Growers' packing lines and confectionery packers need a soft adaptive gripper that hangs under a fast pick-and-place robot. It moves apples, citrus, flower bulbs and wrapped chocolate eggs from belt to tray. The pieces are roughly round, vary in size and bruise or crack easily. The robot knows where a piece lies but not its exact shape, so the gripper must settle to that shape by itself.

It works in dry indoor halls at 5 to 40 °C, inside the robot's guard, and must not have open grease near the goods. Operators set the opening for each product and replace worn contact pieces at the line.

The robot's adapter is a ring with three M4 threads on a 94 mm circle, a spigot for an 81 mm bore and 45 mm clear for services. Filtered air up to 6 bar (6 mm tube) and 24 V DC are available there.

We are a small automation firm with an assembly bench and a general machine shop. We buy from printing bureaus, moulders, foundries, sheet-metal shops and component dealers.

| Target or limit | Value |
|---|---|
| Yearly volume | 100 |
| Payload | 200 g, carried at up to 10 m/s² |
| Rounded work | 60 to 100 mm across |
| Force at each contact | 7 N, adjustable |
| Opening between tips, set by hand | anywhere from 80 to 150 mm |
| Closing time | 0.25 s |
| Placing error from play | 3 mm at most |
| Height below adapter, any position | 270 mm at most |
| Circle swept at widest opening | 260 mm at most |
| Mass | 350 g at most |
| Contact pieces | changed on the robot within 2 minutes |
| Life of moving joints | 2 million picks |
| Parts cost | €300 each, with under €2,000 of tooling |

## Design

Heights count down from the mounting face and radii from the centre axis. Forces leave out friction unless I say otherwise.

**1. What the grip must do**

Lifting 200 g at 10 m/s² takes 0.2 × (9.8 + 10) = 4 N. Three contacts at 7 N press with 21 N in all, so between upright faces a friction coefficient of 0.19 holds the piece even without support from below. The harder task is spreading those 7 N over an unknown shape.

A 30 mm suction cup at half a bar of vacuum would pull 35 N, but loose bulb skins leak. Two fingers let a ball roll out sideways. A fourth finger adds a third more linkage. I choose three fingers at 120 degrees, which also centre the piece.

**2. Fingers that bend toward the work**

A rigid padded finger touches a ball at one spot. I use a triangle of two thin bands held apart by four hinged ribs. When work presses the inner band, the cells skew and the tip curls toward the work.

The bands are 1.1 mm thick, and 7 N at the third rib should press the band in by about 8 mm (an estimate to be tested). Stiffness goes with thickness cubed:
- At 1.5 mm the band would yield only about 3 mm and hardly adapt.
- At 0.9 mm it would need nearly 15 mm. At the end of the stroke the unloaded band stands at radius 16.3 there, which leaves only 13.7 mm on 60 mm work.

**3. One push, three equal swings**

Radial slides would keep the fingers upright. But going from an opening of 150 to work of 60 takes 45 mm of travel a side, which alone nearly fills the 47 mm radius of the mounting screws' circle, before any guide length. Three separate actuators would not keep the fingers in step.

So one central actuator pushes a disc down, and three 18 mm links tip three holders about pivots at radius 33. A disc travel of 14.5 mm swings each finger from 17.5 degrees outward to 26.6 degrees inward. The empty tips meet at about 13.9 mm; the rest takes up play.

**4. Air, and how much of it**

An electric screw drive would need a motor, gearing and a controller, which costs mass and money at the wrist. A bought double-acting cylinder with 20 mm bore and 25 mm stroke does the job. At 2.5 bar it gives 314 mm² × 0.25 MPa = 78.5 N, or 26.2 N a finger. The third rib is 67.8 mm below the pivot.

| Work | Link force × arm | Contact at 2.5 bar | Pressure for 7 N |
|---|---|---|---|
| 100 mm | 42 N × 12.4 mm | 7.7 N | 2.3 bar |
| 60 mm | 44.6 N × 8.6 mm | 5.7 N | 3.1 bar |

That is at the third rib. Over a flat belt the tips' swing puts the middle of a 60 mm piece 241 − 30 − 126 = 85 mm below the pivots, where 7 N takes about 3.1 × 85 / 67.8 = 3.9 bar.

There a 12 mm bore would need 10.8 bar and a 16 mm bore 6.1, both more than the 6 bar available.

A proportional valve in the cell sets the closing pressure. I limit it to 4 bar, because large work would then stress the bands to an estimated 40 MPa. Small work on a belt needs a higher limit of its own, still to be worked out. The rest of the linkage is meant for 6 bar: 188 N of push and up to 107 N along each link. The bending of disc and floor under that has yet to be calculated.

**5. Setting the opening without bending the rod**

An M8x1 stop screw with a rubber buffer meets the disc. Over the range that the brief asks for, one turn moves each tip by 5 to 6 mm. The cylinder occupies the centre, so the screw stands 20.5 mm off it, and opening force tilts the disc. At 6 bar that would be 141 N × 20.5 mm = 2.9 N m. A fixed regulator therefore gives the opening side 1 bar: 24 N and 0.5 N m.

The lock nut bears on the brass end of the screw's insert, so there is no nylon in the clamp to creep. If someone backs the screw right out, a hub under the deck stops the disc 6 mm above its normal open position. The linkage's dead centre is another 4 mm on.

**6. A body that lets the disc in**

The housing is a cup with three pillars. Its deck, 73 mm down, carries the cylinder, and windows between the pillars let the links and holders through. Top port and tube nut stay below the mounting face, so one tube runs straight up through the ring. The other bends up through a window at 18 mm radius and comes back in beside the first.

The disc is 71 mm across, wider than any window, so it enters from below through a 72.4 mm bore, its link forks passing in the windows, which are open at the bottom. The floor must then be a separate piece. The cylinder's push tries to pull it off, at 188 / 3 = 63 N for each of its M3 screws.

**7. Powder-printed nylon, steel where it turns**

Six shapes at 100 to 300 a year cannot pay for moulds within €2,000. Milling the housing would turn about nine tenths of its blank into chips. All six are laser-sintered in PA12, which is light, tough and springy. The bands' estimated 15 to 23 MPa at 2.5 bar must still be compared with its fatigue strength. The process also prints each finger with its ribs and eight hinges in place, leaving no small pins to fit.

Printed pivots would be too loose for placing, so the nine main joints get bought 3 mm stainless pins. Each is tight in the middle member (2.95 mm) and runs dry in the outer two (3.08 mm). Pilot holes are drilled and reamed after printing. The highest bearing pressure is in the holder's short cheek: 53.5 N / (2.2 × 3 mm) = 8 MPa at 6 bar.

**8. Fingers that click in**

Each finger has a key that slides sideways into its holder until a barb locks. Two pads, 0.05 mm tight, take out the rock. A blade through a small window frees the barb.

**Making**
- Housing: sintered upright; six brass inserts melted in.
- Floor and disc: sintered flat, so they bend along the layers.
- Links and holders: sintered on their sides.
- Fingers: sintered on their backs. One 0.6 mm tack per rib is cut after blasting, and each hinge is worked free.
- Bought: cylinder, pins, screws, nuts, washers, inserts and stop screw.

**Assembly**
1. Set the inserts. The stop's goes in from below, flush with its boss.
2. Lower the cylinder through the ring and screw it down. Fit the stop screw and its nut.
3. Put the upper washer on the rod. Aside, pin links to disc and holders to links.
4. Raise this group from below, its notches passing the pillars' feet. Clamp it with washer and nut, holding the rod by its flats.
5. Screw on the floor and press in the three pivot pins.
6. Slide in the fingers, connect the air, cycle at 1 bar and set the stop.

For service, fingers come off sideways on the robot. Drift holes let the pins be knocked out.

**Check against the brief**

| Target | Verdict |
|---|---|
| 100 a year | Met: no dedicated moulds |
| 200 g at 10 m/s² | To be tested on slippery skins; needs friction of 0.19 on upright faces, and more where they lean outward |
| Work 60 to 100 mm | To be tested; the stroke suffices at both ends |
| 7 N, adjustable | To be tested; calculated at 2.3 to 3.1 bar at the third rib, 3.9 for 60 mm work on a belt, plus friction |
| Opening 80 to 150 mm | Met: about 64 to 233 mm, with screw and nut in reach through a window |
| Closing 0.25 s | To be tested; 14.5 mm at 100 mm/s takes 0.15 s |
| Play 3 mm | To be tested; estimated 1 mm each way open, 2 mm closed |
| Height 270 mm | Met: 228 mm open, 241 mm at the lowest point of the swing |
| Swept circle 260 mm | Met: 236 mm with the stop backed out |
| Mass 350 g | To be tested; estimated 300 g |
| Finger change 2 minutes | To be tested |
| 2 million picks | To be tested, above all the printed hinges and the bands |
| Ring adapter, no open grease | Met: 81 mm bore, M4 holes on 94 mm, both tubes inside 41 mm of the 45 clear, pivots run dry, cylinder grease behind the rod seal. Open: the sintered bore's tolerance on the spigot must be set |
| 5 to 40 °C | To be tested at both ends; nylon softens as it warms, which changes the bands' yield |
| No bruises or cracks | To be tested on ripe fruit and eggs, with the closing blow; if it marks them, the valves must slow the disc |
| Cost | Not costed; powder printing, one-piece fingers and a stock cylinder serve it, but quotes must confirm €300 and the €2,000 of tooling before release |

Trade-offs I accept:
- Small work needs more pressure than large work.
- The off-centre stop ties the opening side to low pressure.
- The pads' tight fit needs a test coupon first.

Two things I don't accept. Nothing holds the grip if the air fails: the cell needs a pressure switch that stops the robot, and the buyer must say whether a piece may drop. The open linkage can also pinch, and operators reach inside the robot's guard to set the opening and change fingers. With a dump on the stop button alone, one forgotten press would leave up to 4 bar, or 126 N of push, on the linkage. So the cell's air dump must work from the guard's switch as well as from the stop button, and vent both tubes before a hand can reach the gripper; a piece still held will drop. The link to the guard's switch isn't in the design yet.

design.py (build123d, millimetres) builds the pieces and their assembly, and ends with product, the parts list, where each made piece names the folder of its shop programs. Its other words: bodies: what moves as one, the first standing still; joins: how the copies of a body hold; joints: a tree, each at 0 in the pose drawn; after: joints that move first; holds_by: the pair that keeps a setting, or hand, or load; lifted: off the floor for this move; flexible: thin and springy; stops: copies that meet at the end of a range; loops: pins that close a linkage; cables: drawn only; order: each copy with the way it comes from, and how far; show: about six seconds of the product at work; stands: false if it is held, hung or bolted down; mounted: what a wall, door or bench holds; carries: the load of its use; yearly: how many are made in a year; spec: the ratings, loads, sizes and flows of such a product; drives: what moves each axis; tools: tool points with their payload. Part 1 of 2:

FILE: design.py
"""Adaptive three-finger gripper with fin-ray fingers, worked by one pneumatic cylinder."""

import math

from build123d import *


FINGER_ANGLES = (-90, 30, 150)
PILLAR_ANGLE = 60  # from a finger to the next pillar
LEAD = 0.4  # lead-in chamfers
SIDE_PLAY = 0.3  # beside each hinge tongue
SEAT_PLAY = 0.2  # a side, at pilots and keys
POWDER_GAP = 0.5  # round what is sintered in place to move
SCREW_PLAY = 0.5  # clearance holes over their screws
INSERT_OVER = 1  # a heat-set insert over its thread
PAST = 5  # how far a cut runs past the work

# Housing; its heights count from the mounting face
TOP_R, STRAIGHT_Z = 52, -8
BOTTOM_R, BOTTOM_Z = 38, -129
RING_R, JAMB_R = 40.5, 41.2
MOUNT_PCD, MOUNT_HOLE = 94, 4.5  # ISO 273 medium, for M4 socket screws
MOUNT_SPOT_D = 9.6  # a flat seat for their ISO 7089 washers
WINDOW_ANGLE, WINDOW_CORNER = 66, 3
UPPER_WINDOW_Z, SILL_Z = -32, -75
LOWER_WINDOW_Z, LOWER_CORNER = -95, 1.5
POCKET_Z, POCKET_R, POCKET_BLEND = -6.5, 49.6, 4
SKIRT_TOP_R, SKIRT_BOTTOM_R = 45.5, 43
CHANNEL_ANGLE, CHANNEL_Z, CHANNEL_BLEND = 40, -4.5, 1.2
CHANNEL_TOP_R, CHANNEL_BOTTOM_R, CHANNEL_KNEE_Z = 43, 38.5, -35
DECK_Z, DECK_FLAT_R, DECK_R = -73, 15, 39
DOME_R = 38
DECK_UNDER_Z, DECK_EDGE_Z, DECK_EDGE_R, DECK_ROOM_R = -76, -77.5, 33, 39.8
BOSS_Z = -82  # underside of the deck's ribs and bosses
DECK_RIB, DECK_HUB_D = 2, 23
WAIST_R, WAIST_Z = 38.8, -100
SPARE_HOLE, SPARE_R, SPARE_ANGLE = 10, 24.5, 0
EDGE_R = 0.6

# Floor: a piece of its own, so that the disc can go in from below
FLOOR_Z, FLOOR_R, FLOOR_BORE_R = -124, 37.5, 36.2
FLOOR_SKIN, FLOOR_RIB, FLOOR_POCKET_R = 1.6, 2, 20
FOOT_R, FOOT_D, FOOT_H, FOOT_HOLE_L, FOOT_ROUND = 31.5, 8.5, 7.5, 6, 2
FLOOR_SCREW, FLOOR_SCREW_L, FLOOR_HEAD_D, FLOOR_INSERT_L = 3, 10, 6.72, 5  # ISO 10642 M3

# Cylinder, 20 bore and 25 stroke; its heights count from the deck
BORE, STROKE, BAR = 20, 25, 6
BARREL_D = 23
PANEL_ANGLE, PANEL_FACING, PANEL_Z, PANEL_H, PANEL_RIM, PANEL_RELIEF = 90, -170, 7, 11, 0.5, 0.2  # the raised frame on the barrel
FLANGE_D, FLANGE_H, LOBE_D, FLANGE_PITCH = 27, 5, 11, 35
FLANGE_SCREW, FLANGE_SCREW_L, FLANGE_HEAD_D, FLANGE_INSERT_L = 5, 12, 8.5, 8  # ISO 4762 M5
CYLINDER_ANGLE = 60  # the side port looks through the left window
NOSE_D, NOSE_H = 18, 5
BORE_Z, CHAMBER_D, CHAMBER_Z = 10, 14, 6.5
BUSH_D, BUSH_Z, BUSH_H = 12, -0.5, 6.5
ROD_SEAL_D, ROD_SEAL_Z, ROD_SEAL_H = 14, -4, 3
PISTON_H, PISTON_GROOVE_D, PISTON_SEAL_H, PISTON_SEAT_D = 8, 15, 4, 6
CUSHION_D, CUSHION_BORE, CUSHION_H, CUSHION_SUNK = 18, 14, 1, 0.8
CAP_H, CAP_SPIGOT, CAP_GROOVE_D, CAP_GROOVE_W, CAP_CORD = 2, 4, 17.5, 2, 1.5
LIP_SQUEEZE = 0.35  # how far the free lips stand into rod and bore
PORT_D, PORT_L, PORT_Z, PORT_R, AIRWAY = 10, 7, 8.5, 17, 3  # M10x1
BARB_D, BARB_L, TUBE_D = 4.6, 7, 6  # for tube 6 x 4
TUBE_BEND, TUBE_LEAN, TUBE_RUN, ADAPTER_BORE = 3 * TUBE_D, 60, 16, 45  # the tubes' way up through the ring, and the bore that they need in the robot's adapter
TUBE_NUT_D, TUBE_NUT_L, TUBE_NUT_AF, TUBE_NUT_RIB = 16, 12, 13.5, 2.5
ROD_D, ROD_THREAD, ROD_THREAD_L, ROD_AF, ROD_FLAT_L = 10, 8, 14, 9, 4  # an M8 end under a shoulder, with flats for a spanner
ROD_NUT_H, ROD_NUT_AF, WASHER_D, WASHER_BORE, WASHER_H = 4, 13, 16, 8.4, 1.6  # ISO 4035 and ISO 7089 M8

# Stop screw
STOP_R, STOP_ANGLE = 20.5, -58
STOP_D, STOP_PITCH, STOP_L, STOP_KEY = 8, 1, 48, 2.5
BUFFER_D, BUFFER_L, BUFFER_SUNK = 6, 1, 6  # pressed flush, it lets the disc land on the steel
STOP_NUT_AF, STOP_NUT_H = 10, 3
STOP_BOSS_D, STOP_BOSS_Z = 12, -71
STOP_HUB_D = 16
STOP_INSERT_D, STOP_KNURL_D, STOP_INSERT_L = 9.6, 10, 12.7  # the insert's pilot and hole, and the knurl that is melted in

PIVOT = (33, -126)
LEVER = (14.7, 5.2)  # the link's pin on the holder, from the pivot
LINK_L, DISC_PIN_R = 18, 34
SPREAD = 17.5  # the fingers' lean when open
CLOSE_TRAVEL, STOP_TRAVEL, STOP_DOWN = 14.5, 6, 10  # from the stop to the piston's end; how far the stop backs out, and screws in
TIP_TRAVEL = 13.9  # here the empty tips meet; the rest of the stroke takes up the play and presses them together
PIN_D, PIN_L, DISC_PIN_L = 3, 20, 22  # ISO 8742
PIN_PRESS, PIN_RUN = 2.95, 3.08  # the seat in a hinge's tongue and the running holes in its fork, as the nylon closes behind reamers of 2.97 and 3.1
PIN_END_WALL, DRIFT_HOLE, DRILL_POINT = 1, 1.6, 118  # each pin stops against a wall
PIN_WAY = 3.6  # the groove along which a pin comes to its hole
TONGUE_W, EYE_R = 14, 3
PIVOT_W, PIVOT_EYE_R, FORK_EYE_R, FORK_RAMP = 10, 3.2, 3.5, 8
LINK_W, LINK_BACK, LINK_BACK_FROM, LINK_BACK_TO, LINK_BACK_RUNOUT = 18, 3.4, 2, 15, 20
LINK_SHOULDER = ((2.7, LINK_BACK), (13.4, LINK_BACK), (12.8, 2), (9, -1.5), (3.3, -2.5), (3.3, 1))

# Drive disc; its heights count from the link pins
DISC_R, DISC_RIM_Z, DISC_UNDER_Z, DISC_RIM_ROUND = 35.5, -0.6, -2.8, 0.8
DISC_PAD_R, DISC_PAD_Z = 26, 1
HUB_R, HUB_FOOT_R, HUB_Z, HUB_H, HUB_ROOM_R, HUB_SEAT_R = 12, 16, 8.5, 6, 12, 10.5
FOOT_NOTCH, EYE_RAMP = 10, 12
DISC_EYE_R, DISC_EYE_SHIFT = 3.3, (-0.4, 0.4)  # thickest where the link pushes

# Holder, from its pivot
HOLDER_W, HOLDER_CROWN = 21, 1.3
SEAT = (19.7, -8.8)  # middle of the finger's root
HOLDER_HEEL, HOLDER_BACK, PIVOT_ROOT = 1.9, 26.6, (6, 2.4)
HOLDER_RIDGE = ((HOLDER_BACK, 2.5), (18.1, 9.1), (14.2, 9.1), (9.8, 4), (HOLDER_HEEL, 0.8))
RIDGE_R, HOLLOW_R = 2, 6
LEAF, SLIT = 1.3, 1
SLIT_FROM, SLIT_KNEE = 6, (18, -1)
LEAF_WINDOW, LEAF_BAR = (11, 4.5), 1.8
LEDGE_L, PAD_W, PAD_RAMP, PAD_CRUSH, PAD_XS = 2, 1, 3, 0.05, (3.2, 24)
LINK_SWING = (76, 173)  # the link's directions that the notch clears

# Finger, as (outward, down) from the middle of its root. Work that presses the gripping band skews the cells
# between the hinged ribs, so that the tip curls toward it; the two bands spring it straight again.
ROOT_L, ROOT_H, ROOT_STEP, ROOT_CROWN = 35, 4, 0.3, 1
FINGER_L, BAND, BAND_BLEND, BAND_STEPS = 104.4, 1.1, 0.8, 12
ROOT_W, MID_W, TIP_W, TIP_CORNER = 24.8, 21.6, 15.4, 2
BACK_BAND = ((ROOT_L / 2, ROOT_H), (15.8, 22), (14.1, 41), (11.8, 59.5), (8.7, 78), (2.9, 99))
GRIP_BAND = ((-17, ROOT_H), (-12.9, 22), (-8.2, 40.5), (-4.4, 59), (-1.6, 77.5), (-0.2, 99))
TIP_X, TIP_T = 0.7, 1.4
RIB_W, RIB_T = 11.5, 2
RIB_PIN_D, KNUCKLE_WALL, KNUCKLE_FOOT = 1.3, 0.8, 4.2
TACK_D = 0.6  # one tack ties each rib to a knuckle in the build, and is cut when the hinges are worked free
KEY_END, KEY_W, KEY_HEAD_W, KEY_H, KEY_TOP, KEY_LIP = -1.2, 10.5, 15, 5.6, 5.9, 2
KEY_HEAD_T = 2
FLANK_ANGLE, FLANK_EASE = 45, 0.8  # where the slot's lips bear on the key
CATCH_T, CATCH_GAP, CATCH_PLAY = 2.2, 1.2, 0.3
CATCH_H, CATCH_IN = 1, 30  # the barb, and the angle of its ramp


def turned(point, angle):
    """A point of a plane, turned about the origin."""
    return tuple(Vector(*point).rotate(Axis.Z, angle))[:2]


def polar(radius, angle):
    return turned((radius, 0), angle)


def linkage(travel):
    """The link's slope below level and the finger's lean, with the disc so far below its stop."""
    out, up = DISC_PIN_R - PIVOT[0], DISC_Z - travel - PIVOT[1]
    reach, lever = math.hypot(out, up), math.hypot(*LEVER)
    angle = math.atan2(up, out) - math.acos((reach**2 + lever**2 - LINK_L**2) / (2 * reach * lever))
    slope = math.atan2(up - lever * math.sin(angle), lever * math.cos(angle) - out)
    return math.degrees(slope), math.degrees(angle - math.atan2(LEVER[1], LEVER[0]))


def band_point(band, station, depth):
    """The point so deep under a band's outer face, as (x, z)."""
    before, after = band[max(station - 1, 0)], band[min(station + 1, len(band) - 1)]
    inward = Vector(before[1] - after[1], before[0] - after[0]).normalized() * math.copysign(depth, band[0][0])
    return band[station][0] + inward.X, -band[station][1] + inward.Y


ELBOW = tuple(a + b for a, b in zip(PIVOT, turned(LEVER, SPREAD)))
DISC_Z = ELBOW[1] + math.sqrt(LINK_L**2 - (ELBOW[0] - DISC_PIN_R) ** 2)
LINK_SLOPE = linkage(0)[0]
DECK_HUB_Z = DISC_Z + STOP_TRAVEL + HUB_Z
PILLAR_ANGLES = [angle + PILLAR_ANGLE for angle in FINGER_ANGLES]
NOTCH_W = TONGUE_W + 2 * SIDE_PLAY
FORK_W = HOLDER_W + 2 * SIDE_PLAY
KEY_X = KEY_END - KEY_W / 2
SLIT_Y = LEAF + SLIT - HOLDER_W / 2
KNUCKLE_HOLE = RIB_PIN_D + 2 * POWDER_GAP
KNUCKLE_D = KNUCKLE_HOLE + 2 * KNUCKLE_WALL
ROD_SHOULDER_Z = DISC_Z + HUB_Z + WASHER_H - DECK_Z
STOP_AT = polar(STOP_R, STOP_ANGLE)
STOP_INSERT_Z = STOP_BOSS_Z - STOP_INSERT_L
FLANGE_HOLES = [polar(side * FLANGE_PITCH / 2, CYLINDER_ANGLE) for side in (1, -1)]
FOOT_HOLES = [polar(FOOT_R, angle) for angle in PILLAR_ANGLES]
BARREL_H = BORE_Z + STROKE + PISTON_H + 2 * CUSHION_H + CAP_SPIGOT
PISTON_Z = BORE_Z + CUSHION_H + CLOSE_TRAVEL
RIB_HINGES = [[band_point(band, k, BAND + POWDER_GAP + RIB_T / 2) for band in (GRIP_BAND, BACK_BAND)] for k in (1, 2, 3, 4)]
ON_BASE = (Align.CENTER, Align.CENTER, Align.MIN)
HANGING = (Align.CENTER, Align.CENTER, Align.MAX)


def revolved(*corners):
    """A ring or shaft about z through (radius, height) corners."""
    with BuildPart() as ring:
        with BuildSketch(Plane.XZ):
            Polygon(*corners, align=None)
        revolve(axis=Axis.Z)
    return ring.part


def bore(diameter, mouth, end, lead=LEAD, blind=False):
    """The room of a hole along z, with a lead-in at each mouth."""
    r, step = diameter / 2, math.copysign(lead, end - mouth)
    far = [(r, end)] if blind else [(r, end - step), (r + lead, end)]
    return revolved((0, mouth), (r + lead, mouth), (r, mouth + step), *far, (0, end))


def cross_bore(diameter, x, z, mouth, end, lead=LEAD, blind=False):
    """The same along y."""
    return Location((x, 0, z), (-90, 0, 0)) * bore(diameter, mouth, end, lead, blind)


def fork_bore(x, z, mouth, end, out, stock):
    """The running hole of a pin along y: it ends in the drill's point, and a drift hole goes on out. stock: what the powder leaves for drill and reamer."""
    r, drift, way = (PIN_RUN - stock) / 2, DRIFT_HOLE / 2, math.copysign(1, end - mouth)
    point = end + way * (r - drift) / math.tan(math.radians(DRILL_POINT / 2))
    lead = PIN_RUN / 2 + SEAT_PLAY - r
    return Location((x, 0, z), (-90, 0, 0)) * revolved((0, mouth), (r + lead, mouth), (r, mouth + way * lead), (r, end), (drift, point), (drift, out), (0, out))


def tongue_bore(x, width, stock):
    """The seat of a pin through a tongue."""
    return cross_bore(PIN_PRESS - stock, x, 0, -width / 2, width / 2, SIDE_PLAY + stock / 2)


def braced_eye(radius, centre, ramp, plate, start, end):
    """An eye along y, with a ramp that braces it toward the axis on a plate that lies between two heights."""
    low, high = plate
    with BuildPart() as eye:
        with BuildSketch(Plane.XZ.offset(-start)):
            with Locations(centre):
                Circle(radius)
            foot = Vector(-ramp, high) - Vector(centre)
            touch = math.degrees(math.atan2(foot.Y, foot.X) - math.acos(radius / foot.length))
            Polygon((centre[0], low), Vector(centre) + Vector(polar(radius, touch)), (-ramp, high), (-ramp, low), align=None)
        extrude(amount=start - end)
    return eye.part


def sector(outline, angle):
    """An upright outline swept through an angle, evenly about x."""
    with BuildPart() as swept:
        revolve(outline.rotate(Axis.Z, -angle / 2), axis=Axis.Z, revolution_arc=angle)
    return swept.part


def upright(*corners):
    with BuildSketch(Plane.XZ) as outline:
        Polygon(*corners, align=None)
    return outline.sketch


def radial_edges(shape):
    return shape.edges().filter_by(GeomType.LINE).filter_by(lambda e: abs((e % 0).Z) < 1e-6)


def window(top, bottom, corner, inside):
    """A window's room, with radial jambs and round corners."""
    with BuildPart() as room:
        add(sector(upright((inside, top), (TOP_R + PAST, top), (TOP_R + PAST, bottom), (inside, bottom)), WINDOW_ANGLE))
        fillet(radial_edges(room), corner)
    return room.part


def band_pocket():
    """The room behind the top band, from pillar to pillar."""
    low = UPPER_WINDOW_Z - 2 * WINDOW_CORNER
    with BuildPart() as room:
        add(sector(upright((RING_R - PAST, POCKET_Z), (POCKET_R, POCKET_Z), (POCKET_R, low), (RING_R - PAST, low)), WINDOW_ANGLE))
        fillet(room.edges().filter_by(Axis.Z).group_by(Axis.X)[-1], POCKET_BLEND)
        fillet(room.faces().sort_by(Axis.Z)[-1].edges().sort_by_distance((0, 0, POCKET_Z))[1:], LOWER_CORNER)
    return room.part


def channel():
    """The channel down a pillar, along which a mounting screw and its key go in."""
    end = BOTTOM_Z - 1
    with BuildSketch(Plane.XZ) as outline:
        with BuildLine():
            Polyline((CHANNEL_BOTTOM_R, end), (TOP_R + PAST, end), (TOP_R + PAST, CHANNEL_Z), (CHANNEL_TOP_R, CHANNEL_Z), (CHANNEL_TOP_R, CHANNEL_KNEE_Z))
            TangentArc((CHANNEL_TOP_R, CHANNEL_KNEE_Z), (CHANNEL_BOTTOM_R, end), tangent=(0, -1))
        make_face()
    with BuildPart() as room:
        add(sector(outline.sketch, CHANNEL_ANGLE))
        fillet(radial_edges(room).group_by(Axis.Z)[-1], WINDOW_CORNER)
        bed = room.edges().filter_by(lambda e: math.hypot((e @ 0.5).X, (e @ 0.5).Y) < CHANNEL_TOP_R + LEAD)
        fillet(bed.filter_by(lambda e: all(abs((e @ 0.5).Z - z) > LEAD for z in (end, CHANNEL_KNEE_Z))), CHANNEL_BLEND)
    return room.part


def make_housing():
    with BuildPart() as housing:
        # The cup and its domed deck
        with BuildSketch(Plane.XZ):
            with BuildLine():
                ThreePointArc((DECK_R, SILL_Z), (JAMB_R, UPPER_WINDOW_Z), (RING_R, 0))
                Polyline((RING_R, 0), (TOP_R, 0), (TOP_R, STRAIGHT_Z))
                TangentArc((TOP_R, STRAIGHT_Z), (BOTTOM_R, BOTTOM_Z), tangent=(0, -1))
                Polyline((BOTTOM_R, BOTTOM_Z), (FLOOR_BORE_R + LEAD, BOTTOM_Z), (FLOOR_BORE_R, BOTTOM_Z + LEAD), (FLOOR_BORE_R, FLOOR_Z), (WAIST_R, WAIST_Z), (DECK_ROOM_R, DECK_EDGE_Z),
                         (DECK_EDGE_R, DECK_EDGE_Z), (DECK_FLAT_R, DECK_UNDER_Z), (0, DECK_UNDER_Z), (0, DECK_Z), (DECK_FLAT_R, DECK_Z))
                Spline((DECK_FLAT_R, DECK_Z), (DOME_R, SILL_Z), tangents=((1, 0), (1, 0)))
                Line((DOME_R, SILL_Z), (DECK_R, SILL_Z))
            make_face()
        revolve(axis=Axis.Z)
        fillet(housing.faces().sort_by(Axis.Z)[-1].edges(), EDGE_R)

        # Windows, and the pockets that thin the two bands
        skirt = upright((FLOOR_BORE_R, DECK_EDGE_Z), (SKIRT_TOP_R, DECK_EDGE_Z), (SKIRT_BOTTOM_R, LOWER_WINDOW_Z), (SKIRT_BOTTOM_R, WAIST_Z), (FLOOR_BORE_R, WAIST_Z))
        with PolarLocations(0, 3, FINGER_ANGLES[0]):
            add(window(UPPER_WINDOW_Z, SILL_Z, WINDOW_CORNER, DOME_R + LEAD), mode=Mode.SUBTRACT)
            add(window(LOWER_WINDOW_Z, BOTTOM_Z - PAST, LOWER_CORNER, DECK_EDGE_R), mode=Mode.SUBTRACT)
            add(band_pocket(), mode=Mode.SUBTRACT)
            add(sector(skirt, WINDOW_ANGLE), mode=Mode.SUBTRACT)
        skin = housing.faces().sort_by(SortBy.AREA)[-1]
        frames = skin.edges().filter_by(lambda e: BOTTOM_Z + LEAD < (e @ 0.5).Z < STRAIGHT_Z - LEAD and abs((e @ 0.5).Y) > LEAD)
        fillet(frames, EDGE_R)

        # Channels and holes for the mounting screws
        with PolarLocations(0, 3, PILLAR_ANGLES[0]):
            add(channel(), mode=Mode.SUBTRACT)
        with PolarLocations(MOUNT_PCD / 2, 3, PILLAR_ANGLES[0]):
            add(bore(MOUNT_HOLE, 0, CHANNEL_Z, blind=True), mode=Mode.SUBTRACT)
            with Locations((0, 0, CHANNEL_Z)):
                Cylinder(MOUNT_SPOT_D / 2, 2 * CHANNEL_BLEND, align=HANGING, mode=Mode.SUBTRACT)

        # Hub, ribs and bosses under the deck; the hub stops the disc short of the linkage's dead centre
        with Locations((0, 0, DECK_HUB_Z)):
            Cylinder(DECK_HUB_D / 2, DECK_Z - DECK_HUB_Z, align=ON_BASE)
        with BuildSketch(Plane.XY.offset(BOSS_Z)):
            with PolarLocations(0, 3, PILLAR_ANGLES[0]):
                Rectangle(RING_R, DECK_RIB, align=(Align.MIN, Align.CENTER))
        extrude(amount=(SILL_Z + DECK_UNDER_Z) / 2 - BOSS_Z)
        with Locations((*STOP_AT, STOP_INSERT_Z)):
            Cylinder(STOP_HUB_D / 2, (SILL_Z + DECK_UNDER_Z) / 2 - STOP_INSERT_Z, align=ON_BASE)
        with BuildSketch(Plane.XY.offset(BOSS_Z)):
            with Locations(*FLANGE_HOLES):
                Circle(LOBE_D / 2)
        extrude(amount=DECK_Z - BOSS_Z)

        # Seats of the cylinder and the stop; the stop's insert goes in from below, pilot first, until it is flush with the boss, and the lock nut bears on its brass
        with Locations((*STOP_AT, SILL_Z)):
            Cylinder(STOP_BOSS_D / 2, STOP_BOSS_Z - SILL_Z, align=ON_BASE)
        add(bore(NOSE_D + 2 * SEAT_PLAY, DECK_Z, DECK_HUB_Z), mode=Mode.SUBTRACT)
        with Locations(*FLANGE_HOLES):
            add(bore(FLANGE_SCREW + INSERT_OVER, BOSS_Z, DECK_Z), mode=Mode.SUBTRACT)
        with Locations(STOP_AT):
            add(bore(STOP_INSERT_D, STOP_INSERT_Z, STOP_BOSS_Z), mode=Mode.SUBTRACT)
        with Locations((*polar(SPARE_R, SPARE_ANGLE), DECK_Z)):
            Cylinder(SPARE_HOLE / 2, DECK_Z - BOSS_Z, align=HANGING, mode=Mode.SUBTRACT)

        # Feet for the floor screws, and a way past each pillar for the pivot pin
        with BuildSketch(Plane.XY.offset(FLOOR_Z)):
            with PolarLocations(FOOT_R, 3, PILLAR_ANGLES[0]):
                Circle(FOOT_D / 2)
                Rectangle(FLOOR_R - FOOT_R, FOOT_D, align=(Align.MIN, Align.CENTER))
        extrude(amount=FOOT_H)
        tops = housing.faces().filter_by(Plane.XY).filter_by_position(Axis.Z, FLOOR_Z + FOOT_H - LEAD, FLOOR_Z + FOOT_H + LEAD)
        fillet(tops.edges().filter_by(lambda e: math.hypot((e @ 0.5).X, (e @ 0.5).Y) < FLOOR_BORE_R), FOOT_ROUND)
        with Locations(*FOOT_HOLES):
            add(bore(FLOOR_SCREW + INSERT_OVER, FLOOR_Z, FLOOR_Z + FOOT_HOLE_L, blind=True), mode=Mode.SUBTRACT)
        with PolarLocations(0, 3, FINGER_ANGLES[0]):
            with Locations((PIVOT[0], 0, PIVOT[1] + PIN_WAY / 2)):
                Box(PIN_WAY, FLOOR_R, PIVOT_EYE_R * 2, align=(Align.CENTER, Align.MIN, Align.MAX), mode=Mode.SUBTRACT)
    return housing.part


def make_floor(stock=0.0):
    """In the housing's coordinates."""
    thick = FLOOR_Z - BOTTOM_Z
    with BuildPart() as floor:
        # A pilot for the pillars, and three arms that fill the windows and clock it
        with BuildSketch(Plane.XY.offset(BOTTOM_Z)):
            Circle(FLOOR_R)
            with PolarLocations(SEAT_PLAY / math.sin(math.radians(WINDOW_ANGLE / 2)), 3, FINGER_ANGLES[0]):
                Polygon((0, 0), polar(TOP_R, -WINDOW_ANGLE / 2), polar(TOP_R, WINDOW_ANGLE / 2), align=None, mode=Mode.INTERSECT)
            Circle(FLOOR_BORE_R - SEAT_PLAY)
        extrude(amount=thick)
        chamfer(floor.faces().sort_by(Axis.Z)[-1].edges(), LEAD)

        # Forks for the holders; each pin goes in along a groove from the right, against the end of its hole
        with PolarLocations(0, 3, FINGER_ANGLES[0]):
            with Locations((PIVOT[0], 0, PIVOT[1])):
                Box(FLOOR_R, FORK_W, 2 * thick, align=(Align.MIN, Align.CENTER, Align.CENTER), mode=Mode.SUBTRACT)
                add(braced_eye(FORK_EYE_R, (0, 0), FORK_RAMP, (0, FLOOR_Z - PIVOT[1]), -FORK_W / 2, FORK_W / 2))
                Box(2 * (PIVOT_EYE_R + 2 * SIDE_PLAY), PIVOT_W + 2 * SIDE_PLAY, 2 * thick, mode=Mode.SUBTRACT)
                add(fork_bore(0, 0, FORK_W / 2, -PIN_L / 2, -FLOOR_R, stock), mode=Mode.SUBTRACT)
            with Locations((PIVOT[0], FORK_W / 2, PIVOT[1])):
                Box(PIN_WAY, FLOOR_R / 2, thick, align=(Align.CENTER, Align.MIN, Align.MIN), mode=Mode.SUBTRACT)
                Cylinder(PIN_WAY / 2, FLOOR_R / 2, rotation=(-90, 0, 0), align=ON_BASE, mode=Mode.SUBTRACT)

        # Pockets between six ribs
        with BuildSketch(Plane.XY.offset(BOTTOM_Z)) as pockets:
            Circle(FLOOR_POCKET_R)
            with PolarLocations(0, 3, FINGER_ANGLES[0]):
                Rectangle(2 * FLOOR_R, FLOOR_RIB, mode=Mode.SUBTRACT)
            fillet(pockets.vertices(), FLOOR_SKIN)
        extrude(amount=thick - FLOOR_SKIN, mode=Mode.SUBTRACT)
        with Locations(*[Location((*at, BOTTOM_Z), (180, 0, 0)) for at in FOOT_HOLES]):
            CounterSinkHole((FLOOR_SCREW + SCREW_PLAY) / 2, FLOOR_HEAD_D / 2, counter_sink_angle=90)
    return floor.part


def make_drive_disc(stock=0.0):
    half = DISC_PIN_L / 2
    with BuildPart() as disc:
        with BuildSketch(Plane.XZ) as section:
            Polygon((0, HUB_Z - HUB_H), (HUB_SEAT_R, HUB_Z - HUB_H), (HUB_ROOM_R, DISC_UNDER_Z), (DISC_R, DISC_UNDER_Z), (DISC_R, DISC_RIM_Z),
                    (DISC_PAD_R, DISC_PAD_Z), (HUB_FOOT_R, DISC_PAD_Z), (HUB_R, HUB_Z), (0, HUB_Z), align=None)
            fillet(section.vertices().group_by(Axis.X)[-1], DISC_RIM_ROUND)
        revolve(axis=Axis.Z)
        add(bore(ROD_THREAD + 2 * SEAT_PLAY, HUB_Z - HUB_H, HUB_Z), mode=Mode.SUBTRACT)

        # Forks for the links, with eyes that stand above the rim for the steel pins
        with PolarLocations(DISC_PIN_R, 3, FINGER_ANGLES[0]):
            add(braced_eye(DISC_EYE_R, DISC_EYE_SHIFT, EYE_RAMP, (DISC_UNDER_Z, DISC_PAD_Z), -half - PIN_END_WALL, half))
            Box(2 * (LINK_BACK + 2 * SIDE_PLAY), NOTCH_W, 4 * DISC_EYE_R, mode=Mode.SUBTRACT)
            add(fork_bore(0, 0, half, -half, -DISC_R, stock), mode=Mode.SUBTRACT)
            with Locations((0, half, 0)):
                Cylinder(PIN_WAY / 2, DISC_R, rotation=(-90, 0, 0), align=ON_BASE, mode=Mode.SUBTRACT)

        # Notches that pass the pillars' feet
        with BuildSketch():
            with PolarLocations(FOOT_R + FOOT_D / 2, 3, PILLAR_ANGLES[0]):
                SlotCenterToCenter(FOOT_D, FOOT_NOTCH)
        extrude(amount=HUB_Z, both=True, mode=Mode.SUBTRACT)
    return disc.part


def make_link(stock=0.0):
    """From the disc's pin along x to the holder's."""
    with BuildPart() as link:
        with BuildSketch(Plane.XZ):
            with Locations((LINK_L / 2, 0)):
                SlotCenterToCenter(LINK_L, 2 * EYE_R)
            x, z = polar(EYE_R, 90 - LINK_BACK_RUNOUT)
            Polygon((0, 0), (LINK_L, 0), (LINK_L + x, z), (LINK_BACK_TO, LINK_BACK), (LINK_BACK_FROM, LINK_BACK), (-x, z), align=None)
        extrude(amount=TONGUE_W / 2, both=True)
        chamfer(link.faces().filter_by(Axis.Y).edges(), SIDE_PLAY)
        with BuildSketch(Plane.XZ):
            Polygon(*LINK_SHOULDER[::-1], align=None)
        extrude(amount=LINK_W / 2, both=True)
        for x in (0, LINK_L):
            add(tongue_bore(x, TONGUE_W, stock), mode=Mode.SUBTRACT)
    return link.part


def key_outline(width, play=0.0):
    """The finger's key or its head, from the middle of the root."""
    with BuildSketch() as key:
        with Locations((KEY_END - width / 2, KEY_TOP - KEY_H / 2)):
            SlotOverall(width + 2 * play, KEY_H + 2 * play)
        with Locations((KEY_END - width / 2, 0)):
            Rectangle(width - 2 * KEY_LIP + 2 * play, KEY_H)
    return key.sketch


def key_slot():
    """The key's slot: it has play all round but at the two lower flanks, on which the finger hangs."""
    inward, up = polar(FLANK_EASE, FLANK_ANGLE)
    with BuildSketch() as slot:
        with Locations((KEY_X, KEY_TOP - KEY_H / 2 + up)):
            SlotOverall(KEY_W + 2 * (FLANK_EASE - inward), KEY_H + 2 * FLANK_EASE)
        with Locations((KEY_X, 0)):
            Rectangle(KEY_W - 2 * KEY_LIP + 2 * SEAT_PLAY, KEY_H)
        add(key_outline(KEY_W, SEAT_PLAY), mode=Mode.INTERSECT)
    return slot.sketch


def make_holder(stock=0.0):
    """From its pivot, with the finger's seat level."""
    sole, half = SEAT[1] + SEAT_PLAY, HOLDER_W / 2
    with BuildPart() as holder:
        with BuildSketch(Plane.XZ) as side:
            Polygon((HOLDER_HEEL, sole), (HOLDER_BACK, sole), *HOLDER_RIDGE, align=None)
            fillet(side.vertices().group_by(Axis.Y)[-1], RIDGE_R)
            fillet(side.vertices().sort_by_distance(HOLDER_RIDGE[3])[0], HOLLOW_R)
            with Locations(polar(HOLDER_W / 2, -90 - SPREAD)):
                SlotCenterToCenter(HOLDER_W, 2 * (FORK_EYE_R + SIDE_PLAY), rotation=90 - SPREAD, mode=Mode.SUBTRACT)
        extrude(amount=half, both=True)

        # The crowned back
        with BuildSketch():
            with BuildLine():
                ThreePointArc((HOLDER_BACK - HOLDER_CROWN, -half), (HOLDER_BACK - SEAT_PLAY, 0), (HOLDER_BACK - HOLDER_CROWN, half))
                Polyline((HOLDER_BACK - HOLDER_CROWN, half), (HOLDER_BACK + PAST, half), (HOLDER_BACK + PAST, -half), (HOLDER_BACK - HOLDER_CROWN, -half))
            make_face()
        extrude(amount=HOLDER_W, both=True, mode=Mode.SUBTRACT)

        # The pivot's tongue
        with BuildSketch(Plane.XZ):
            Circle(PIVOT_EYE_R)
            Polygon((0, -PIVOT_EYE_R), (PIVOT_ROOT[0], -PIVOT_EYE_R), PIVOT_ROOT, (0, PIVOT_EYE_R), align=None)
        extrude(amount=PIVOT_W / 2, both=True)
        add(tongue_bore(0, PIVOT_W, stock), mode=Mode.SUBTRACT)

        # The link's notch; its pin goes in from the left, against the end of its hole
        with BuildSketch(Plane.XZ):
            with Locations(LEVER):
                for angle in LINK_SWING:
                    with Locations(polar(LINK_L / 2, angle)):
                        SlotCenterToCenter(LINK_L, 2 * (LINK_BACK + SIDE_PLAY), rotation=angle)
                Polygon((0, 0), *[polar(LINK_L, angle) for angle in LINK_SWING], align=None)
        extrude(amount=NOTCH_W / 2, both=True, mode=Mode.SUBTRACT)
        add(fork_bore(*LEVER, -half, PIN_L - half, half, stock), mode=Mode.SUBTRACT)

        # The key's slot, and on the right a recess in which its head stops
        with BuildSketch(Plane.XZ.offset(-half)):
            with Locations(SEAT):
                add(key_slot())
        extrude(amount=HOLDER_W - LEAF, mode=Mode.SUBTRACT)
        with BuildSketch(Plane.XZ.offset(-half)):
            with Locations(SEAT):
                add(key_outline(KEY_HEAD_W, SIDE_PLAY))
        extrude(amount=KEY_HEAD_T, mode=Mode.SUBTRACT)
        with BuildSketch(Plane.XZ.offset(-half)):
            with Locations(SEAT):
                add(key_outline(KEY_HEAD_W, 2 * SIDE_PLAY))
        extrude(amount=SIDE_PLAY, taper=45, mode=Mode.SUBTRACT)

        # The ledge behind which the key's barb locks
        with Locations((SEAT[0] + KEY_X, SLIT_Y, SEAT[1] + KEY_TOP - CATCH_H + SEAT_PLAY)):
            Box(KEY_W, LEDGE_L, 2 * CATCH_H, align=(Align.CENTER, Align.MIN, Align.MIN))

        # Two narrow pads bed into a tight fit on the finger's root and draw the key onto its flanks, so that it cannot rock
        for x in PAD_XS:
            with BuildSketch(Plane.YZ.offset(x)):
                start, crest = half - KEY_HEAD_T, SEAT[1] - PAD_CRUSH
                Polygon((SLIT_Y, sole), (SLIT_Y, crest), (start - PAD_RAMP, crest), (start, sole), align=None)
            extrude(amount=PAD_W / 2, both=True)

        # The leaf shuts the slot against a finger the wrong way round; the barb springs up in the slit, and a blade in the window frees it
        with BuildSketch(Plane.XZ.offset(half - LEAF)):
            low, high, out = sole - PAST, HOLDER_RIDGE[1][1] + PAST, HOLDER_BACK + PAST
            Polygon((SLIT_FROM, low), (out, low), (out, high), (SLIT_KNEE[0], high), SLIT_KNEE, (SLIT_FROM, SLIT_KNEE[1]), align=None)
        extrude(amount=-SLIT, mode=Mode.SUBTRACT)
        with BuildSketch(Plane.XZ.offset(half)):
            with Locations((SEAT[0] + KEY_X, sole + LEAF_BAR)):
                Rectangle(*LEAF_WINDOW, align=(Align.CENTER, Align.MIN))
        extrude(amount=-LEAF, mode=Mode.SUBTRACT)
    return holder.part


def rib(grip, back):
    """A plate between two hinges, with a pin on either side of each end and a tack to one knuckle."""
    span = math.dist(grip, back)
    with BuildPart() as plate:
        with BuildSketch(Plane.XZ):
            with Locations((span / 2, 0)):
                SlotCenterToCenter(span, RIB_T)
        extrude(amount=RIB_W / 2, both=True)
        with Locations((0, 0, 0), (span, 0, 0)):
            Cylinder(RIB_PIN_D / 2, ROOT_W, rotation=(90, 0, 0))
        with Locations((span - (KNUCKLE_HOLE + KNUCKLE_WALL) / 2, RIB_W / 2, 0)):
            Cylinder(TACK_D / 2, 4 * POWDER_GAP, rotation=(90, 0, 0))
    return Location((grip[0], 0, grip[1]), (0, -math.degrees(math.atan2(back[1] - grip[1], back[0] - grip[0])), 0)) * plate.part


def band_lining(band, outside):
    """Points of a band's inner face, which keeps BAND under the outer one from the root to the crotch."""
    depth, crotch = math.copysign(BAND, band[0][0]), outside.param_at_point(band_point(band, len(band) - 1, 0))
    places = [crotch * k / BAND_STEPS for k in range(1, BAND_STEPS + 1)]
    return [(band[0][0] - depth, -ROOT_H), *[outside @ u + (outside % u).rotate(Axis.Z, -90) * depth for u in places]]


def make_finger():
    """One print with its four ribs and eight hinges. From the middle of its root; the tip points down and the gripping band faces -x."""
    stations = range(len(BACK_BAND))
    with BuildPart() as finger:
        # Root and two bands
        with BuildSketch(Plane.XZ) as frame:
            with BuildLine():
                tips = [(TIP_X + side * TIP_T / 2, -FINGER_L) for side in (-1, 1)]
                grip, back = [Spline(*[band_point(band, k, 0) for k in stations], tip) for band, tip in zip((GRIP_BAND, BACK_BAND), tips)]
                Line(*tips)
                Polyline(grip @ 0, (-ROOT_L / 2, 0), (ROOT_L / 2, 0), back @ 0)
            make_face()
            with BuildLine():
                grip, back = Spline(*band_lining(GRIP_BAND, grip)), Spline(*band_lining(BACK_BAND, back))
                roots = [grip @ 0, back @ 0]
                Line(*roots)
                TangentArc(grip @ 1, back @ 1, tangent=grip % 1)
            make_face(mode=Mode.SUBTRACT)
            fillet([frame.vertices().sort_by_distance(root)[0] for root in roots], BAND_BLEND)
        extrude(amount=ROOT_W, both=True)

        # Knuckles, a pair for each end of each rib
        with BuildSketch(Plane.XZ, mode=Mode.PRIVATE) as knuckles:
            for k, pair in enumerate(RIB_HINGES, 1):
                for band, pin in zip((GRIP_BAND, BACK_BAND), pair):
                    foot = Vector(band_point(band, k, BAND / 2)) - Vector(pin)
                    with Locations(Location(pin, math.degrees(math.atan2(foot.Y, foot.X)))):
                        Circle(KNUCKLE_D / 2)
                        Polygon((0, KNUCKLE_D / 2), (0, -KNUCKLE_D / 2), (foot.length, -KNUCKLE_FOOT / 2), (foot.length, KNUCKLE_FOOT / 2), align=None)
        for side in (1, -1):
            extrude(Pos(0, side * (RIB_W / 2 + POWDER_GAP)) * knuckles.sketch, amount=ROOT_W / 2, dir=(0, side, 0))

        # The hinges' holes, and the ribs in them
        with BuildSketch(Plane.XZ):
            with Locations(*[pin for pair in RIB_HINGES for pin in pair]):
                Circle(KNUCKLE_HOLE / 2)
        extrude(amount=ROOT_W, both=True, mode=Mode.SUBTRACT)
        add([rib(*pair) for pair in RIB_HINGES])

        # The root's crowned back
        with BuildSketch():
            with BuildLine():
                crown = SagittaArc((ROOT_L / 2 + ROOT_STEP, ROOT_W / 2), (ROOT_L / 2 + ROOT_STEP, -ROOT_W / 2), ROOT_CROWN)
                Polyline(crown @ 0, (0, ROOT_W / 2), (0, -ROOT_W / 2), crown @ 1)
            make_face()
        extrude(amount=ROOT_H, dir=(0, 0, -1))

        # The taper toward the tip
        with BuildSketch(Plane.YZ.offset(-ROOT_L)) as front:
            with BuildLine():
                other, edge = [ThreePointArc((side * ROOT_W / 2, 0), (side * MID_W / 2, -FINGER_L / 2), (side * TIP_W / 2, -FINGER_L)) for side in (-1, 1)]
                Line(other @ 0, edge @ 0)
                Line(other @ 1, edge @ 1)
            make_face()
            fillet(front.vertices().group_by(Axis.Y)[0], TIP_CORNER)
        extrude(amount=2 * ROOT_L, mode=Mode.INTERSECT)

        # The key, with a head at its right end
        for width, length in ((KEY_W, HOLDER_W), (KEY_HEAD_W, KEY_HEAD_T)):
            with BuildSketch(Plane.XZ.offset(-HOLDER_W / 2)):
                add(key_outline(width))
                Rectangle(2 * ROOT_L, 2 * KEY_TOP, align=(Align.CENTER, Align.MIN), mode=Mode.INTERSECT)
            extrude(amount=length)

        # A slit frees the key's top as a springy tongue; its end is a barb with a ramp in front and a square back
        nose, under = -HOLDER_W / 2, KEY_TOP - CATCH_T
        with BuildSketch(Plane.YZ.offset(KEY_X)):
            with Locations((nose, under)):
                Rectangle(HOLDER_W - KEY_HEAD_T, CATCH_GAP, align=(Align.MIN, Align.MAX))
                Rectangle(LEAF + CATCH_PLAY, under, align=(Align.MIN, Align.MAX))
            with Locations((SLIT_Y + LEDGE_L / 2, KEY_TOP)):
                Rectangle(LEDGE_L + 2 * CATCH_PLAY, 2 * CATCH_H)
            Polygon((nose, KEY_TOP - CATCH_H), (nose + CATCH_H / math.tan(math.radians(CATCH_IN)), KEY_TOP), (nose, KEY_TOP), align=None)
        extrude(amount=KEY_W, both=True, mode=Mode.SUBTRACT)
        key_end = finger.faces().filter_by(Axis.Y).sort_by_distance((KEY_X, nose + LEAF + CATCH_PLAY, KEY_H / 4))[0]
        chamfer(key_end.edges().filter_by(GeomType.CIRCLE), SIDE_PLAY)
    return finger.part




def ring(inside, outside, height):
    return revolved((inside / 2, 0), (outside / 2, 0), (outside / 2, height), (inside / 2, height))


def port():
    """A threaded stub and its barb, along z."""
    return revolved((0, 0), (PORT_D / 2, 0), (PORT_D / 2, PORT_L), (BARB_D / 2 - 0.3, PORT_L), (BARB_D / 2, PORT_L + BARB_L / 3), (BARB_D / 2, PORT_L + BARB_L - 1), (AIRWAY / 2 + 0.3, PORT_L + BARB_L), (0, PORT_L + BARB_L))


def panel_frame():
    """The raised rim round the field for the barrel's marking."""
    inside, skin, face = BORE / 2, BARREL_D / 2, BARREL_D / 2 + PANEL_RELIEF
    with BuildPart() as rim:
        add(sector(upright((inside, 0), (face, 0), (face, PANEL_H), (inside, PANEL_H)), PANEL_ANGLE))
        field = upright((inside, PANEL_RIM), (face, PANEL_RIM), (face, PANEL_H - PANEL_RIM), (inside, PANEL_H - PANEL_RIM))
        add(sector(field, PANEL_ANGLE - 2 * math.degrees(PANEL_RIM / skin)), mode=Mode.SUBTRACT)
    return rim.part


def make_cylinder_barrel():
    with BuildPart() as barrel:
        with BuildSketch():
            Circle(FLANGE_D / 2)
            lean = math.degrees(math.acos((FLANGE_D - LOBE_D) / FLANGE_PITCH))
            with PolarLocations(0, 2):
                lobe = [Vector(FLANGE_PITCH / 2, 0) + Vector(polar(LOBE_D / 2, side * lean)) for side in (-1, 1)]
                Polygon(polar(FLANGE_D / 2, -lean), *lobe, polar(FLANGE_D / 2, lean), align=None)
            with PolarLocations(FLANGE_PITCH / 2, 2):
                Circle(LOBE_D / 2)
        extrude(amount=FLANGE_H)
        fillet(barrel.faces().sort_by(Axis.Z)[-1].edges(), EDGE_R)
        Cylinder(BARREL_D / 2, BARREL_H, align=ON_BASE)
        fillet(barrel.edges(Select.LAST).filter_by(GeomType.CIRCLE).group_by(Axis.Z)[0], 1)
        with Locations(Location((0, 0, PANEL_Z), (0, 0, PANEL_FACING))):
            add(panel_frame())
        add(revolved((0, 0), (0, -NOSE_H), (NOSE_D / 2 - LEAD, -NOSE_H), (NOSE_D / 2, LEAD - NOSE_H), (NOSE_D / 2, 0)))
        with Locations(Location((0, 0, PORT_Z), (-90, 0, 0))):
            Cylinder(PORT_D / 2 + 1, PORT_R, align=ON_BASE)
            with Locations((0, 0, PORT_R)):
                add(port())
            Cylinder(AIRWAY / 2, PORT_R + PORT_L + BARB_L, align=ON_BASE, mode=Mode.SUBTRACT)
        for diameter, low, height in ((BORE, BORE_Z, BARREL_H), (CHAMBER_D, CHAMBER_Z, BARREL_H), (BUSH_D, BUSH_Z, BUSH_H), (ROD_SEAL_D, ROD_SEAL_Z, ROD_SEAL_H), (ROD_D + 0.6, -NOSE_H, BARREL_H)):
            with Locations((0, 0, low)):
                Cylinder(diameter / 2, height, align=ON_BASE, mode=Mode.SUBTRACT)
        with PolarLocations(FLANGE_PITCH / 2, 2):
            Hole((FLANGE_SCREW + SCREW_PLAY) / 2)
    return barrel.part


def make_cylinder_cap():
    groove = -(CAP_SPIGOT + CAP_GROOVE_W) / 2
    with BuildPart() as cap:
        add(revolved((0, -CAP_SPIGOT), (BORE / 2, -CAP_SPIGOT), (BORE / 2, groove), (CAP_GROOVE_D / 2, groove), (CAP_GROOVE_D / 2, groove + CAP_GROOVE_W), (BORE / 2, groove + CAP_GROOVE_W),
                     (BORE / 2, 0), (BARREL_D / 2, 0), (BARREL_D / 2, CAP_H - LEAD), (BARREL_D / 2 - LEAD, CAP_H), (0, CAP_H)))
        with Locations((0, 0, CAP_H)):
            add(port())
        Hole(AIRWAY / 2)
    return cap.part


def make_cap_seal():
    with BuildPart() as seal:
        Torus((CAP_GROOVE_D + CAP_CORD) / 2, CAP_CORD / 2)
    return seal.part


def make_rod_bush():
    return ring(ROD_D + 0.06, BUSH_D, BUSH_H)


def make_rod_seal():
    """A sealing lip above and a wiper below."""
    rod, seat = ROD_D / 2 - LIP_SQUEEZE, ROD_SEAL_D / 2
    return revolved((rod, 0), (seat, 0), (seat, ROD_SEAL_H), (seat - 0.6, ROD_SEAL_H), ((rod + seat) / 2, ROD_SEAL_H * 0.6), (rod + 0.5, ROD_SEAL_H), (rod, ROD_SEAL_H), (rod, ROD_SEAL_H - 0.5), (rod + 0.4, ROD_SEAL_H / 3), (rod, 0.4))


def make_piston():
    with BuildPart() as piston:
        add(ring(PISTON_SEAT_D, BORE - 0.1, PISTON_H))
        with Locations((0, 0, (PISTON_H - PISTON_SEAL_H) / 2)):
            add(ring(PISTON_GROOVE_D, BORE, PISTON_SEAL_H), mode=Mode.SUBTRACT)
        with Locations((0, 0, 0), (0, 0, PISTON_H - CUSHION_SUNK)):
            add(ring(CUSHION_BORE, CUSHION_D, CUSHION_SUNK), mode=Mode.SUBTRACT)
    return piston.part


def make_piston_seal():
    """Two opposed lips."""
    wall, root, h = BORE / 2 + LIP_SQUEEZE, PISTON_GROOVE_D / 2, PISTON_SEAL_H
    half = ((root, 0), (root + 0.8, 0), (root + 1.3, 1.2), (wall - 0.6, 0), (wall, 0), (wall, 0.5))
    return revolved(*half, (wall - 0.4, h / 2), *[(r, h - z) for r, z in half[::-1]])


def make_cushion_ring():
    return ring(CUSHION_BORE, CUSHION_D, CUSHION_H + CUSHION_SUNK)


def make_piston_rod():
    """From the piston's underside."""
    shoulder, r = ROD_SHOULDER_Z - PISTON_Z, ROD_THREAD / 2
    end = shoulder - ROD_THREAD_L
    with BuildPart() as rod:
        add(revolved((0, end), (r - 0.8, end), (r, end + 0.8), (r, shoulder), (ROD_D / 2, shoulder), (ROD_D / 2, 0), (PISTON_SEAT_D / 2, 0), (PISTON_SEAT_D / 2, PISTON_H), (0, PISTON_H)))
        with Locations((0, 0, shoulder)):
            with PolarLocations(ROD_AF / 2, 2):
                Box(ROD_D, ROD_D, ROD_FLAT_L, align=(Align.MIN, Align.CENTER, Align.MIN), mode=Mode.SUBTRACT)
    return rod.part


def make_tube_nut():
    with BuildPart() as nut:
        with BuildSketch():
            with PolarLocations(0, 3):
                Rectangle(TUBE_NUT_D, TUBE_NUT_RIB)
            RegularPolygon(TUBE_NUT_AF / 2, 6, major_radius=False)
        extrude(amount=TUBE_NUT_L)
        add(revolved((0, 0), (TUBE_NUT_D / 2, 0), (TUBE_NUT_D / 2, TUBE_NUT_L - 1), (TUBE_NUT_D / 2 - 1, TUBE_NUT_L), (0, TUBE_NUT_L)), mode=Mode.INTERSECT)
        add(revolved((0, 0), (PORT_D / 2, 0), (PORT_D / 2, PORT_L + 0.5), (TUBE_D / 2 + 0.1, TUBE_NUT_L - 2), (TUBE_D / 2 + 0.1, TUBE_NUT_L), (0, TUBE_NUT_L)), mode=Mode.SUBTRACT)
    return nut.part


# Standard parts


def hex_socket(flats, top, depth):
    with BuildPart() as socket:
        with BuildSketch(Plane.XY.offset(top)):
            RegularPolygon(flats / 2, 6, major_radius=False)
        extrude(amount=-depth)
    return socket.part


def hex_nut(thread, flats, height):
    with BuildPart() as nut:
        add(hex_socket(flats, height, height))
        bevel = flats / 2 * math.tan(math.radians(30))
        add(revolved((thread / 2, 0), (flats / 2, 0), (flats, bevel / 2), (flats, height - bevel / 2), (flats / 2, height), (thread / 2, height)), mode=Mode.INTERSECT)
    return nut.part


def hinge_pin(diameter, length):
    r, c = diameter / 2, diameter / 10
    return revolved((0, 0), (r - c, 0), (r, c), (r, length - c), (r - c, length), (0, length))


def insert(thread, length):
    inside, outside = thread / 2, (thread + INSERT_OVER) / 2
    return revolved((inside, -length), (outside, -length), (outside, 0), (inside, 0))


def make_stop_screw():
    """From the buffer's face."""
    r = STOP_D / 2
    with BuildPart() as screw:
        add(revolved((0, BUFFER_L), (r - 0.6, BUFFER_L), (r, BUFFER_L + 0.6), (r, STOP_L - 0.6), (r - 0.6, STOP_L), (0, STOP_L)))
        add(hex_socket(STOP_KEY, STOP_L, 4), mode=Mode.SUBTRACT)
        Cylinder(BUFFER_D / 2, BUFFER_L + BUFFER_SUNK, align=ON_BASE, mode=Mode.SUBTRACT)
    return screw.part


def make_stop_buffer():
    with BuildPart() as buffer:
        Cylinder(BUFFER_D / 2, BUFFER_L + BUFFER_SUNK, align=ON_BASE)
        fillet(buffer.edges().group_by(Axis.Z)[0], BUFFER_L)
    return buffer.part


def make_stop_insert():
    return ring(STOP_D, STOP_INSERT_D, STOP_INSERT_L)


def make_stop_nut():
    return hex_nut(STOP_D, STOP_NUT_AF, STOP_NUT_H)


def make_rod_nut():
    return hex_nut(ROD_THREAD, ROD_NUT_AF, ROD_NUT_H)


def make_rod_washer():
    return ring(WASHER_BORE, WASHER_D, WASHER_H)


def make_flange_screw():
    r, head = FLANGE_SCREW / 2, FLANGE_HEAD_D / 2
    with BuildPart() as screw:
        add(revolved((0, -FLANGE_SCREW_L), (r - 0.6, -FLANGE_SCREW_L), (r, 0.6 - FLANGE_SCREW_L), (r, 0), (head, 0), (head, FLANGE_SCREW - 0.5), (head - 0.4, FLANGE_SCREW), (0, FLANGE_SCREW)))
        add(hex_socket(4, FLANGE_SCREW, 2.75), mode=Mode.SUBTRACT)
    return screw.part

def make_floor_screw():
    r, head = FLOOR_SCREW / 2, FLOOR_HEAD_D / 2
    with BuildPart() as screw:
        add(revolved((0, -FLOOR_SCREW_L), (r - 0.3, -FLOOR_SCREW_L), (r, 0.3 - FLOOR_SCREW_L), (r, r - head), (head, 0), (0, 0)))
        add(hex_socket(2, 0, 1.3), mode=Mode.SUBTRACT)
    return screw.part


def make_flange_insert():
    return insert(FLANGE_SCREW, FLANGE_INSERT_L)


def make_floor_insert():
    return insert(FLOOR_SCREW, FLOOR_INSERT_L)


def make_linkage_pin():
    return hinge_pin(PIN_D, PIN_L)


def make_disc_pin():
    return hinge_pin(PIN_D, DISC_PIN_L)


# Places

TOP = -PIVOT[1] - turned((SEAT[0] + TIP_X - TIP_T / 2, SEAT[1] - FINGER_L), SPREAD)[1]  # the open tips just touch z = 0
HOUSING = Pos(0, 0, TOP)
CYLINDER = HOUSING * Location((0, 0, DECK_Z), (0, 0, CYLINDER_ANGLE))
PISTON = CYLINDER * Pos(0, 0, PISTON_Z)
DISC = HOUSING * Pos(0, 0, DISC_Z)
STOP = HOUSING * Pos(*STOP_AT)
BRANCHES = [HOUSING * Rot(0, 0, angle) for angle in FINGER_ANGLES]
LINKS = [branch * Location((DISC_PIN_R, 0, DISC_Z), (0, LINK_SLOPE, 0)) for branch in BRANCHES]
HOLDERS = [branch * Location((PIVOT[0], 0, PIVOT[1]), (0, -SPREAD, 0)) for branch in BRANCHES]
FINGERS = [holder * Pos(SEAT[0], 0, SEAT[1]) for holder in HOLDERS]
FLIP = Rot(180, 0, 0)


def across(place, x, start):
    """The place of a pin that lies along y from there."""
    return place * Location((x, start, 0), (-90, 0, 0))


if __name__ == "__main__":
    link, holder, finger = make_link(), make_holder(), make_finger()
    pin, disc_pin = make_linkage_pin(), make_disc_pin()
    cushion, tube_nut, washer = make_cushion_ring(), make_tube_nut(), make_rod_washer()
    flange_screw, flange_insert, floor_screw, floor_insert = make_flange_screw(), make_flange_insert(), make_floor_screw(), make_floor_insert()
    assembly = Compound(children=[
        HOUSING * make_housing(),  # Housing-1
        HOUSING * make_floor(),  # Floor-1
        DISC * make_drive_disc(),  # Drive disc-1
        *[place * link for place in LINKS],  # Link
        *[place * holder for place in HOLDERS],  # Holder
        *[place * finger for place in FINGERS],  # Finger
        *[across(place, 0, -DISC_PIN_L / 2) * disc_pin for place in LINKS],  # Disc pin
        *[across(place, LINK_L, -HOLDER_W / 2) * pin for place in LINKS],  # Linkage pin
        *[across(place, 0, -PIN_L / 2) * pin for place in HOLDERS],  # Linkage pin
        CYLINDER * make_cylinder_barrel(),  # Cylinder barrel-1
        CYLINDER * Pos(0, 0, BARREL_H) * make_cylinder_cap(),  # Cylinder cap-1
        CYLINDER * Pos(0, 0, BARREL_H - CAP_SPIGOT / 2) * make_cap_seal(),  # Cap seal-1
        CYLINDER * Pos(0, 0, BUSH_Z) * make_rod_bush(),  # Rod bush-1
        CYLINDER * Pos(0, 0, ROD_SEAL_Z) * make_rod_seal(),  # Rod seal-1
        CYLINDER * Pos(0, 0, BARREL_H + CAP_H) * tube_nut,  # Tube nut-1
        CYLINDER * Location((0, PORT_R, PORT_Z), (-90, 0, 0)) * tube_nut,  # Tube nut-2
        PISTON * make_piston(),  # Piston-1
        PISTON * Pos(0, 0, (PISTON_H - PISTON_SEAL_H) / 2) * make_piston_seal(),  # Piston seal-1
        *[PISTON * Pos(0, 0, z) * cushion for z in (-CUSHION_H, PISTON_H - CUSHION_SUNK)],  # Cushion ring
        PISTON * make_piston_rod(),  # Piston rod-1
        *[DISC * Pos(0, 0, z) * washer for z in (HUB_Z, HUB_Z - HUB_H - WASHER_H)],  # Rod washer
        DISC * Pos(0, 0, HUB_Z - HUB_H - WASHER_H - ROD_NUT_H) * make_rod_nut(),  # Rod nut-1
        *[HOUSING * Pos(*at, DECK_Z) * flange_insert for at in FLANGE_HOLES],  # Flange insert
        *[HOUSING * Pos(*at, DECK_Z + FLANGE_H) * flange_screw for at in FLANGE_HOLES],  # Flange screw
        *[HOUSING * Pos(*at, FLOOR_Z) * FLIP * floor_insert for at in FOOT_HOLES],  # Floor insert
        *[HOUSING * Pos(*at, BOTTOM_Z) * FLIP * floor_screw for at in FOOT_HOLES],  # Floor screw
        STOP * Pos(0, 0, DISC_Z + DISC_PAD_Z) * make_stop_screw(),  # Stop screw-1
        STOP * Pos(0, 0, DISC_Z + DISC_PAD_Z) * make_stop_buffer(),  # Stop buffer-1
        STOP * Pos(0, 0, STOP_INSERT_Z) * make_stop_insert(),  # Stop insert-1
        STOP * Pos(0, 0, STOP_BOSS_Z) * make_stop_nut(),  # Stop nut-1
    ])


# The cylinder is the only drive, and nothing here is electric. Air comes from the cell's 5/2 valve by two 6 mm tubes, which
# pass through the open ring: the robot's adapter is itself a ring, with a spigot in the housing's bore and ADAPTER_BORE clear.
# Its three M4 screws take washers, threadlocker and 0.6 N m, which leaves 15 MPa on the nylon.
# Closing, top port: the cell's proportional valve sets the force. 2.5 bar gives 7 N a finger and 15 to 23 MPa in the bands;
# it is limited to 4 bar, beyond which large work sets them. Cylinder, housing and linkage bear 6.
# Opening, side port: a fixed regulator at the valve gives 1 bar, so that the off-centre stop takes 24 N and the rod's bush under 20.
# The open linkage can pinch: the gripper works inside the robot's guard, and the cell's stop button dumps the air.

CYLINDER_NAME = f"double-acting pneumatic flange cylinder DFK-{BORE}-{STROKE}-P, {BAR} bar"
STOP_NAME = "stop screw M8x1x48 with rubber buffer"
PUSH = round(math.pi * BORE**2 / 4 * BAR / 10)
OPEN, CLOSED = linkage(-STOP_TRAVEL), linkage(CLOSE_TRAVEL)
STOP_TURN, STOP_TURN_DOWN = 360 * STOP_TRAVEL / STOP_PITCH, 360 * STOP_DOWN / STOP_PITCH
SLOPES = [linkage(step / 10)[0] - LINK_SLOPE for step in range(-10 * STOP_TRAVEL, round(10 * CLOSE_TRAVEL) + 1)]
UP, DOWN = [0, 0, 1], [0, 0, -1]
BRANCH_NUMBERS = (1, 2, 3)


def sintered(name):
    return {"folder": name.lower().replace(" ", "_"), "material": "PA12", "finish": "#dcdcda plastic"}


def of_cylinder(material, finish, grams, *threads):
    return {"bought": CYLINDER_NAME, "material": material, "finish": finish, "grams": grams, "threads": list(threads)}


def steel_pin(kind, d, length):
    return {"bought": f"{kind} {d}x{length}", "material": "stainless steel 303", "finish": "stainless steel", "grams": round(math.pi * d * d / 4 * length * 0.0079, 2)}


def thread(male, d, pitch, start, end):
    return {"male": male, "d": d, "pitch": pitch, "from": start, "to": end}


def point(place, x=0.0, y=0.0, z=0.0):
    return list((place * Pos(x, y, z)).position)


def right(k):
    """Along the hinges of branch k."""
    return [*polar(1, FINGER_ANGLES[k - 1] + 90), 0]


def left(k):
    return [-v for v in right(k)]


def outward(k):
    return [*polar(1, FINGER_ANGLES[k - 1]), 0]


def side_tube():
    """The opening tube, as points and directions: out of the side port, up behind the top band, and in beside the other."""
    r, z, heading, way = PORT_R + TUBE_NUT_L, PORT_Z, 0, []
    for turn, run in ((0, BARB_L + PORT_L - TUBE_NUT_L), (45, 0), (45, 0), (TUBE_LEAN, 0), (0, TUBE_RUN), (-TUBE_LEAN, 0)):
        way.append((r, z, heading))
        step = polar(run + 2 * TUBE_BEND * math.sin(math.radians(abs(turn) / 2)), heading + turn / 2)
        r, z, heading = r + step[0], z + step[1], heading + turn
    way += [(r, z, heading), (r, -DECK_Z, heading)]
    return [["housing", point(CYLINDER, 0, r, z), list(Vector(point(CYLINDER, 0, *polar(1, heading))) - CYLINDER.position)] for r, z, heading in way]


PAYLOAD, GRIP_FORCE = 0.2, 7  # kg; N at each finger, at 2.5 bar
GRIP_POINT, GRIP_ARM = point(FINGERS[0], GRIP_BAND[3][0], 0, -GRIP_BAND[3][1]), GRIP_BAND[3][1] - SEAT[1]
CYLINDER_MOVING = ["Piston rod-1", "Piston-1", "Piston seal-1", "Cushion ring-1", "Cushion ring-2"]
CYLINDER_FIXED = ["Cylinder barrel-1", "Cylinder cap-1", "Cap seal-1", "Rod bush-1", "Rod seal-1", "Tube nut-1", "Tube nut-2"]

product = {
    "name": "Adaptive fin-ray finger gripper",
    "yearly": 100,
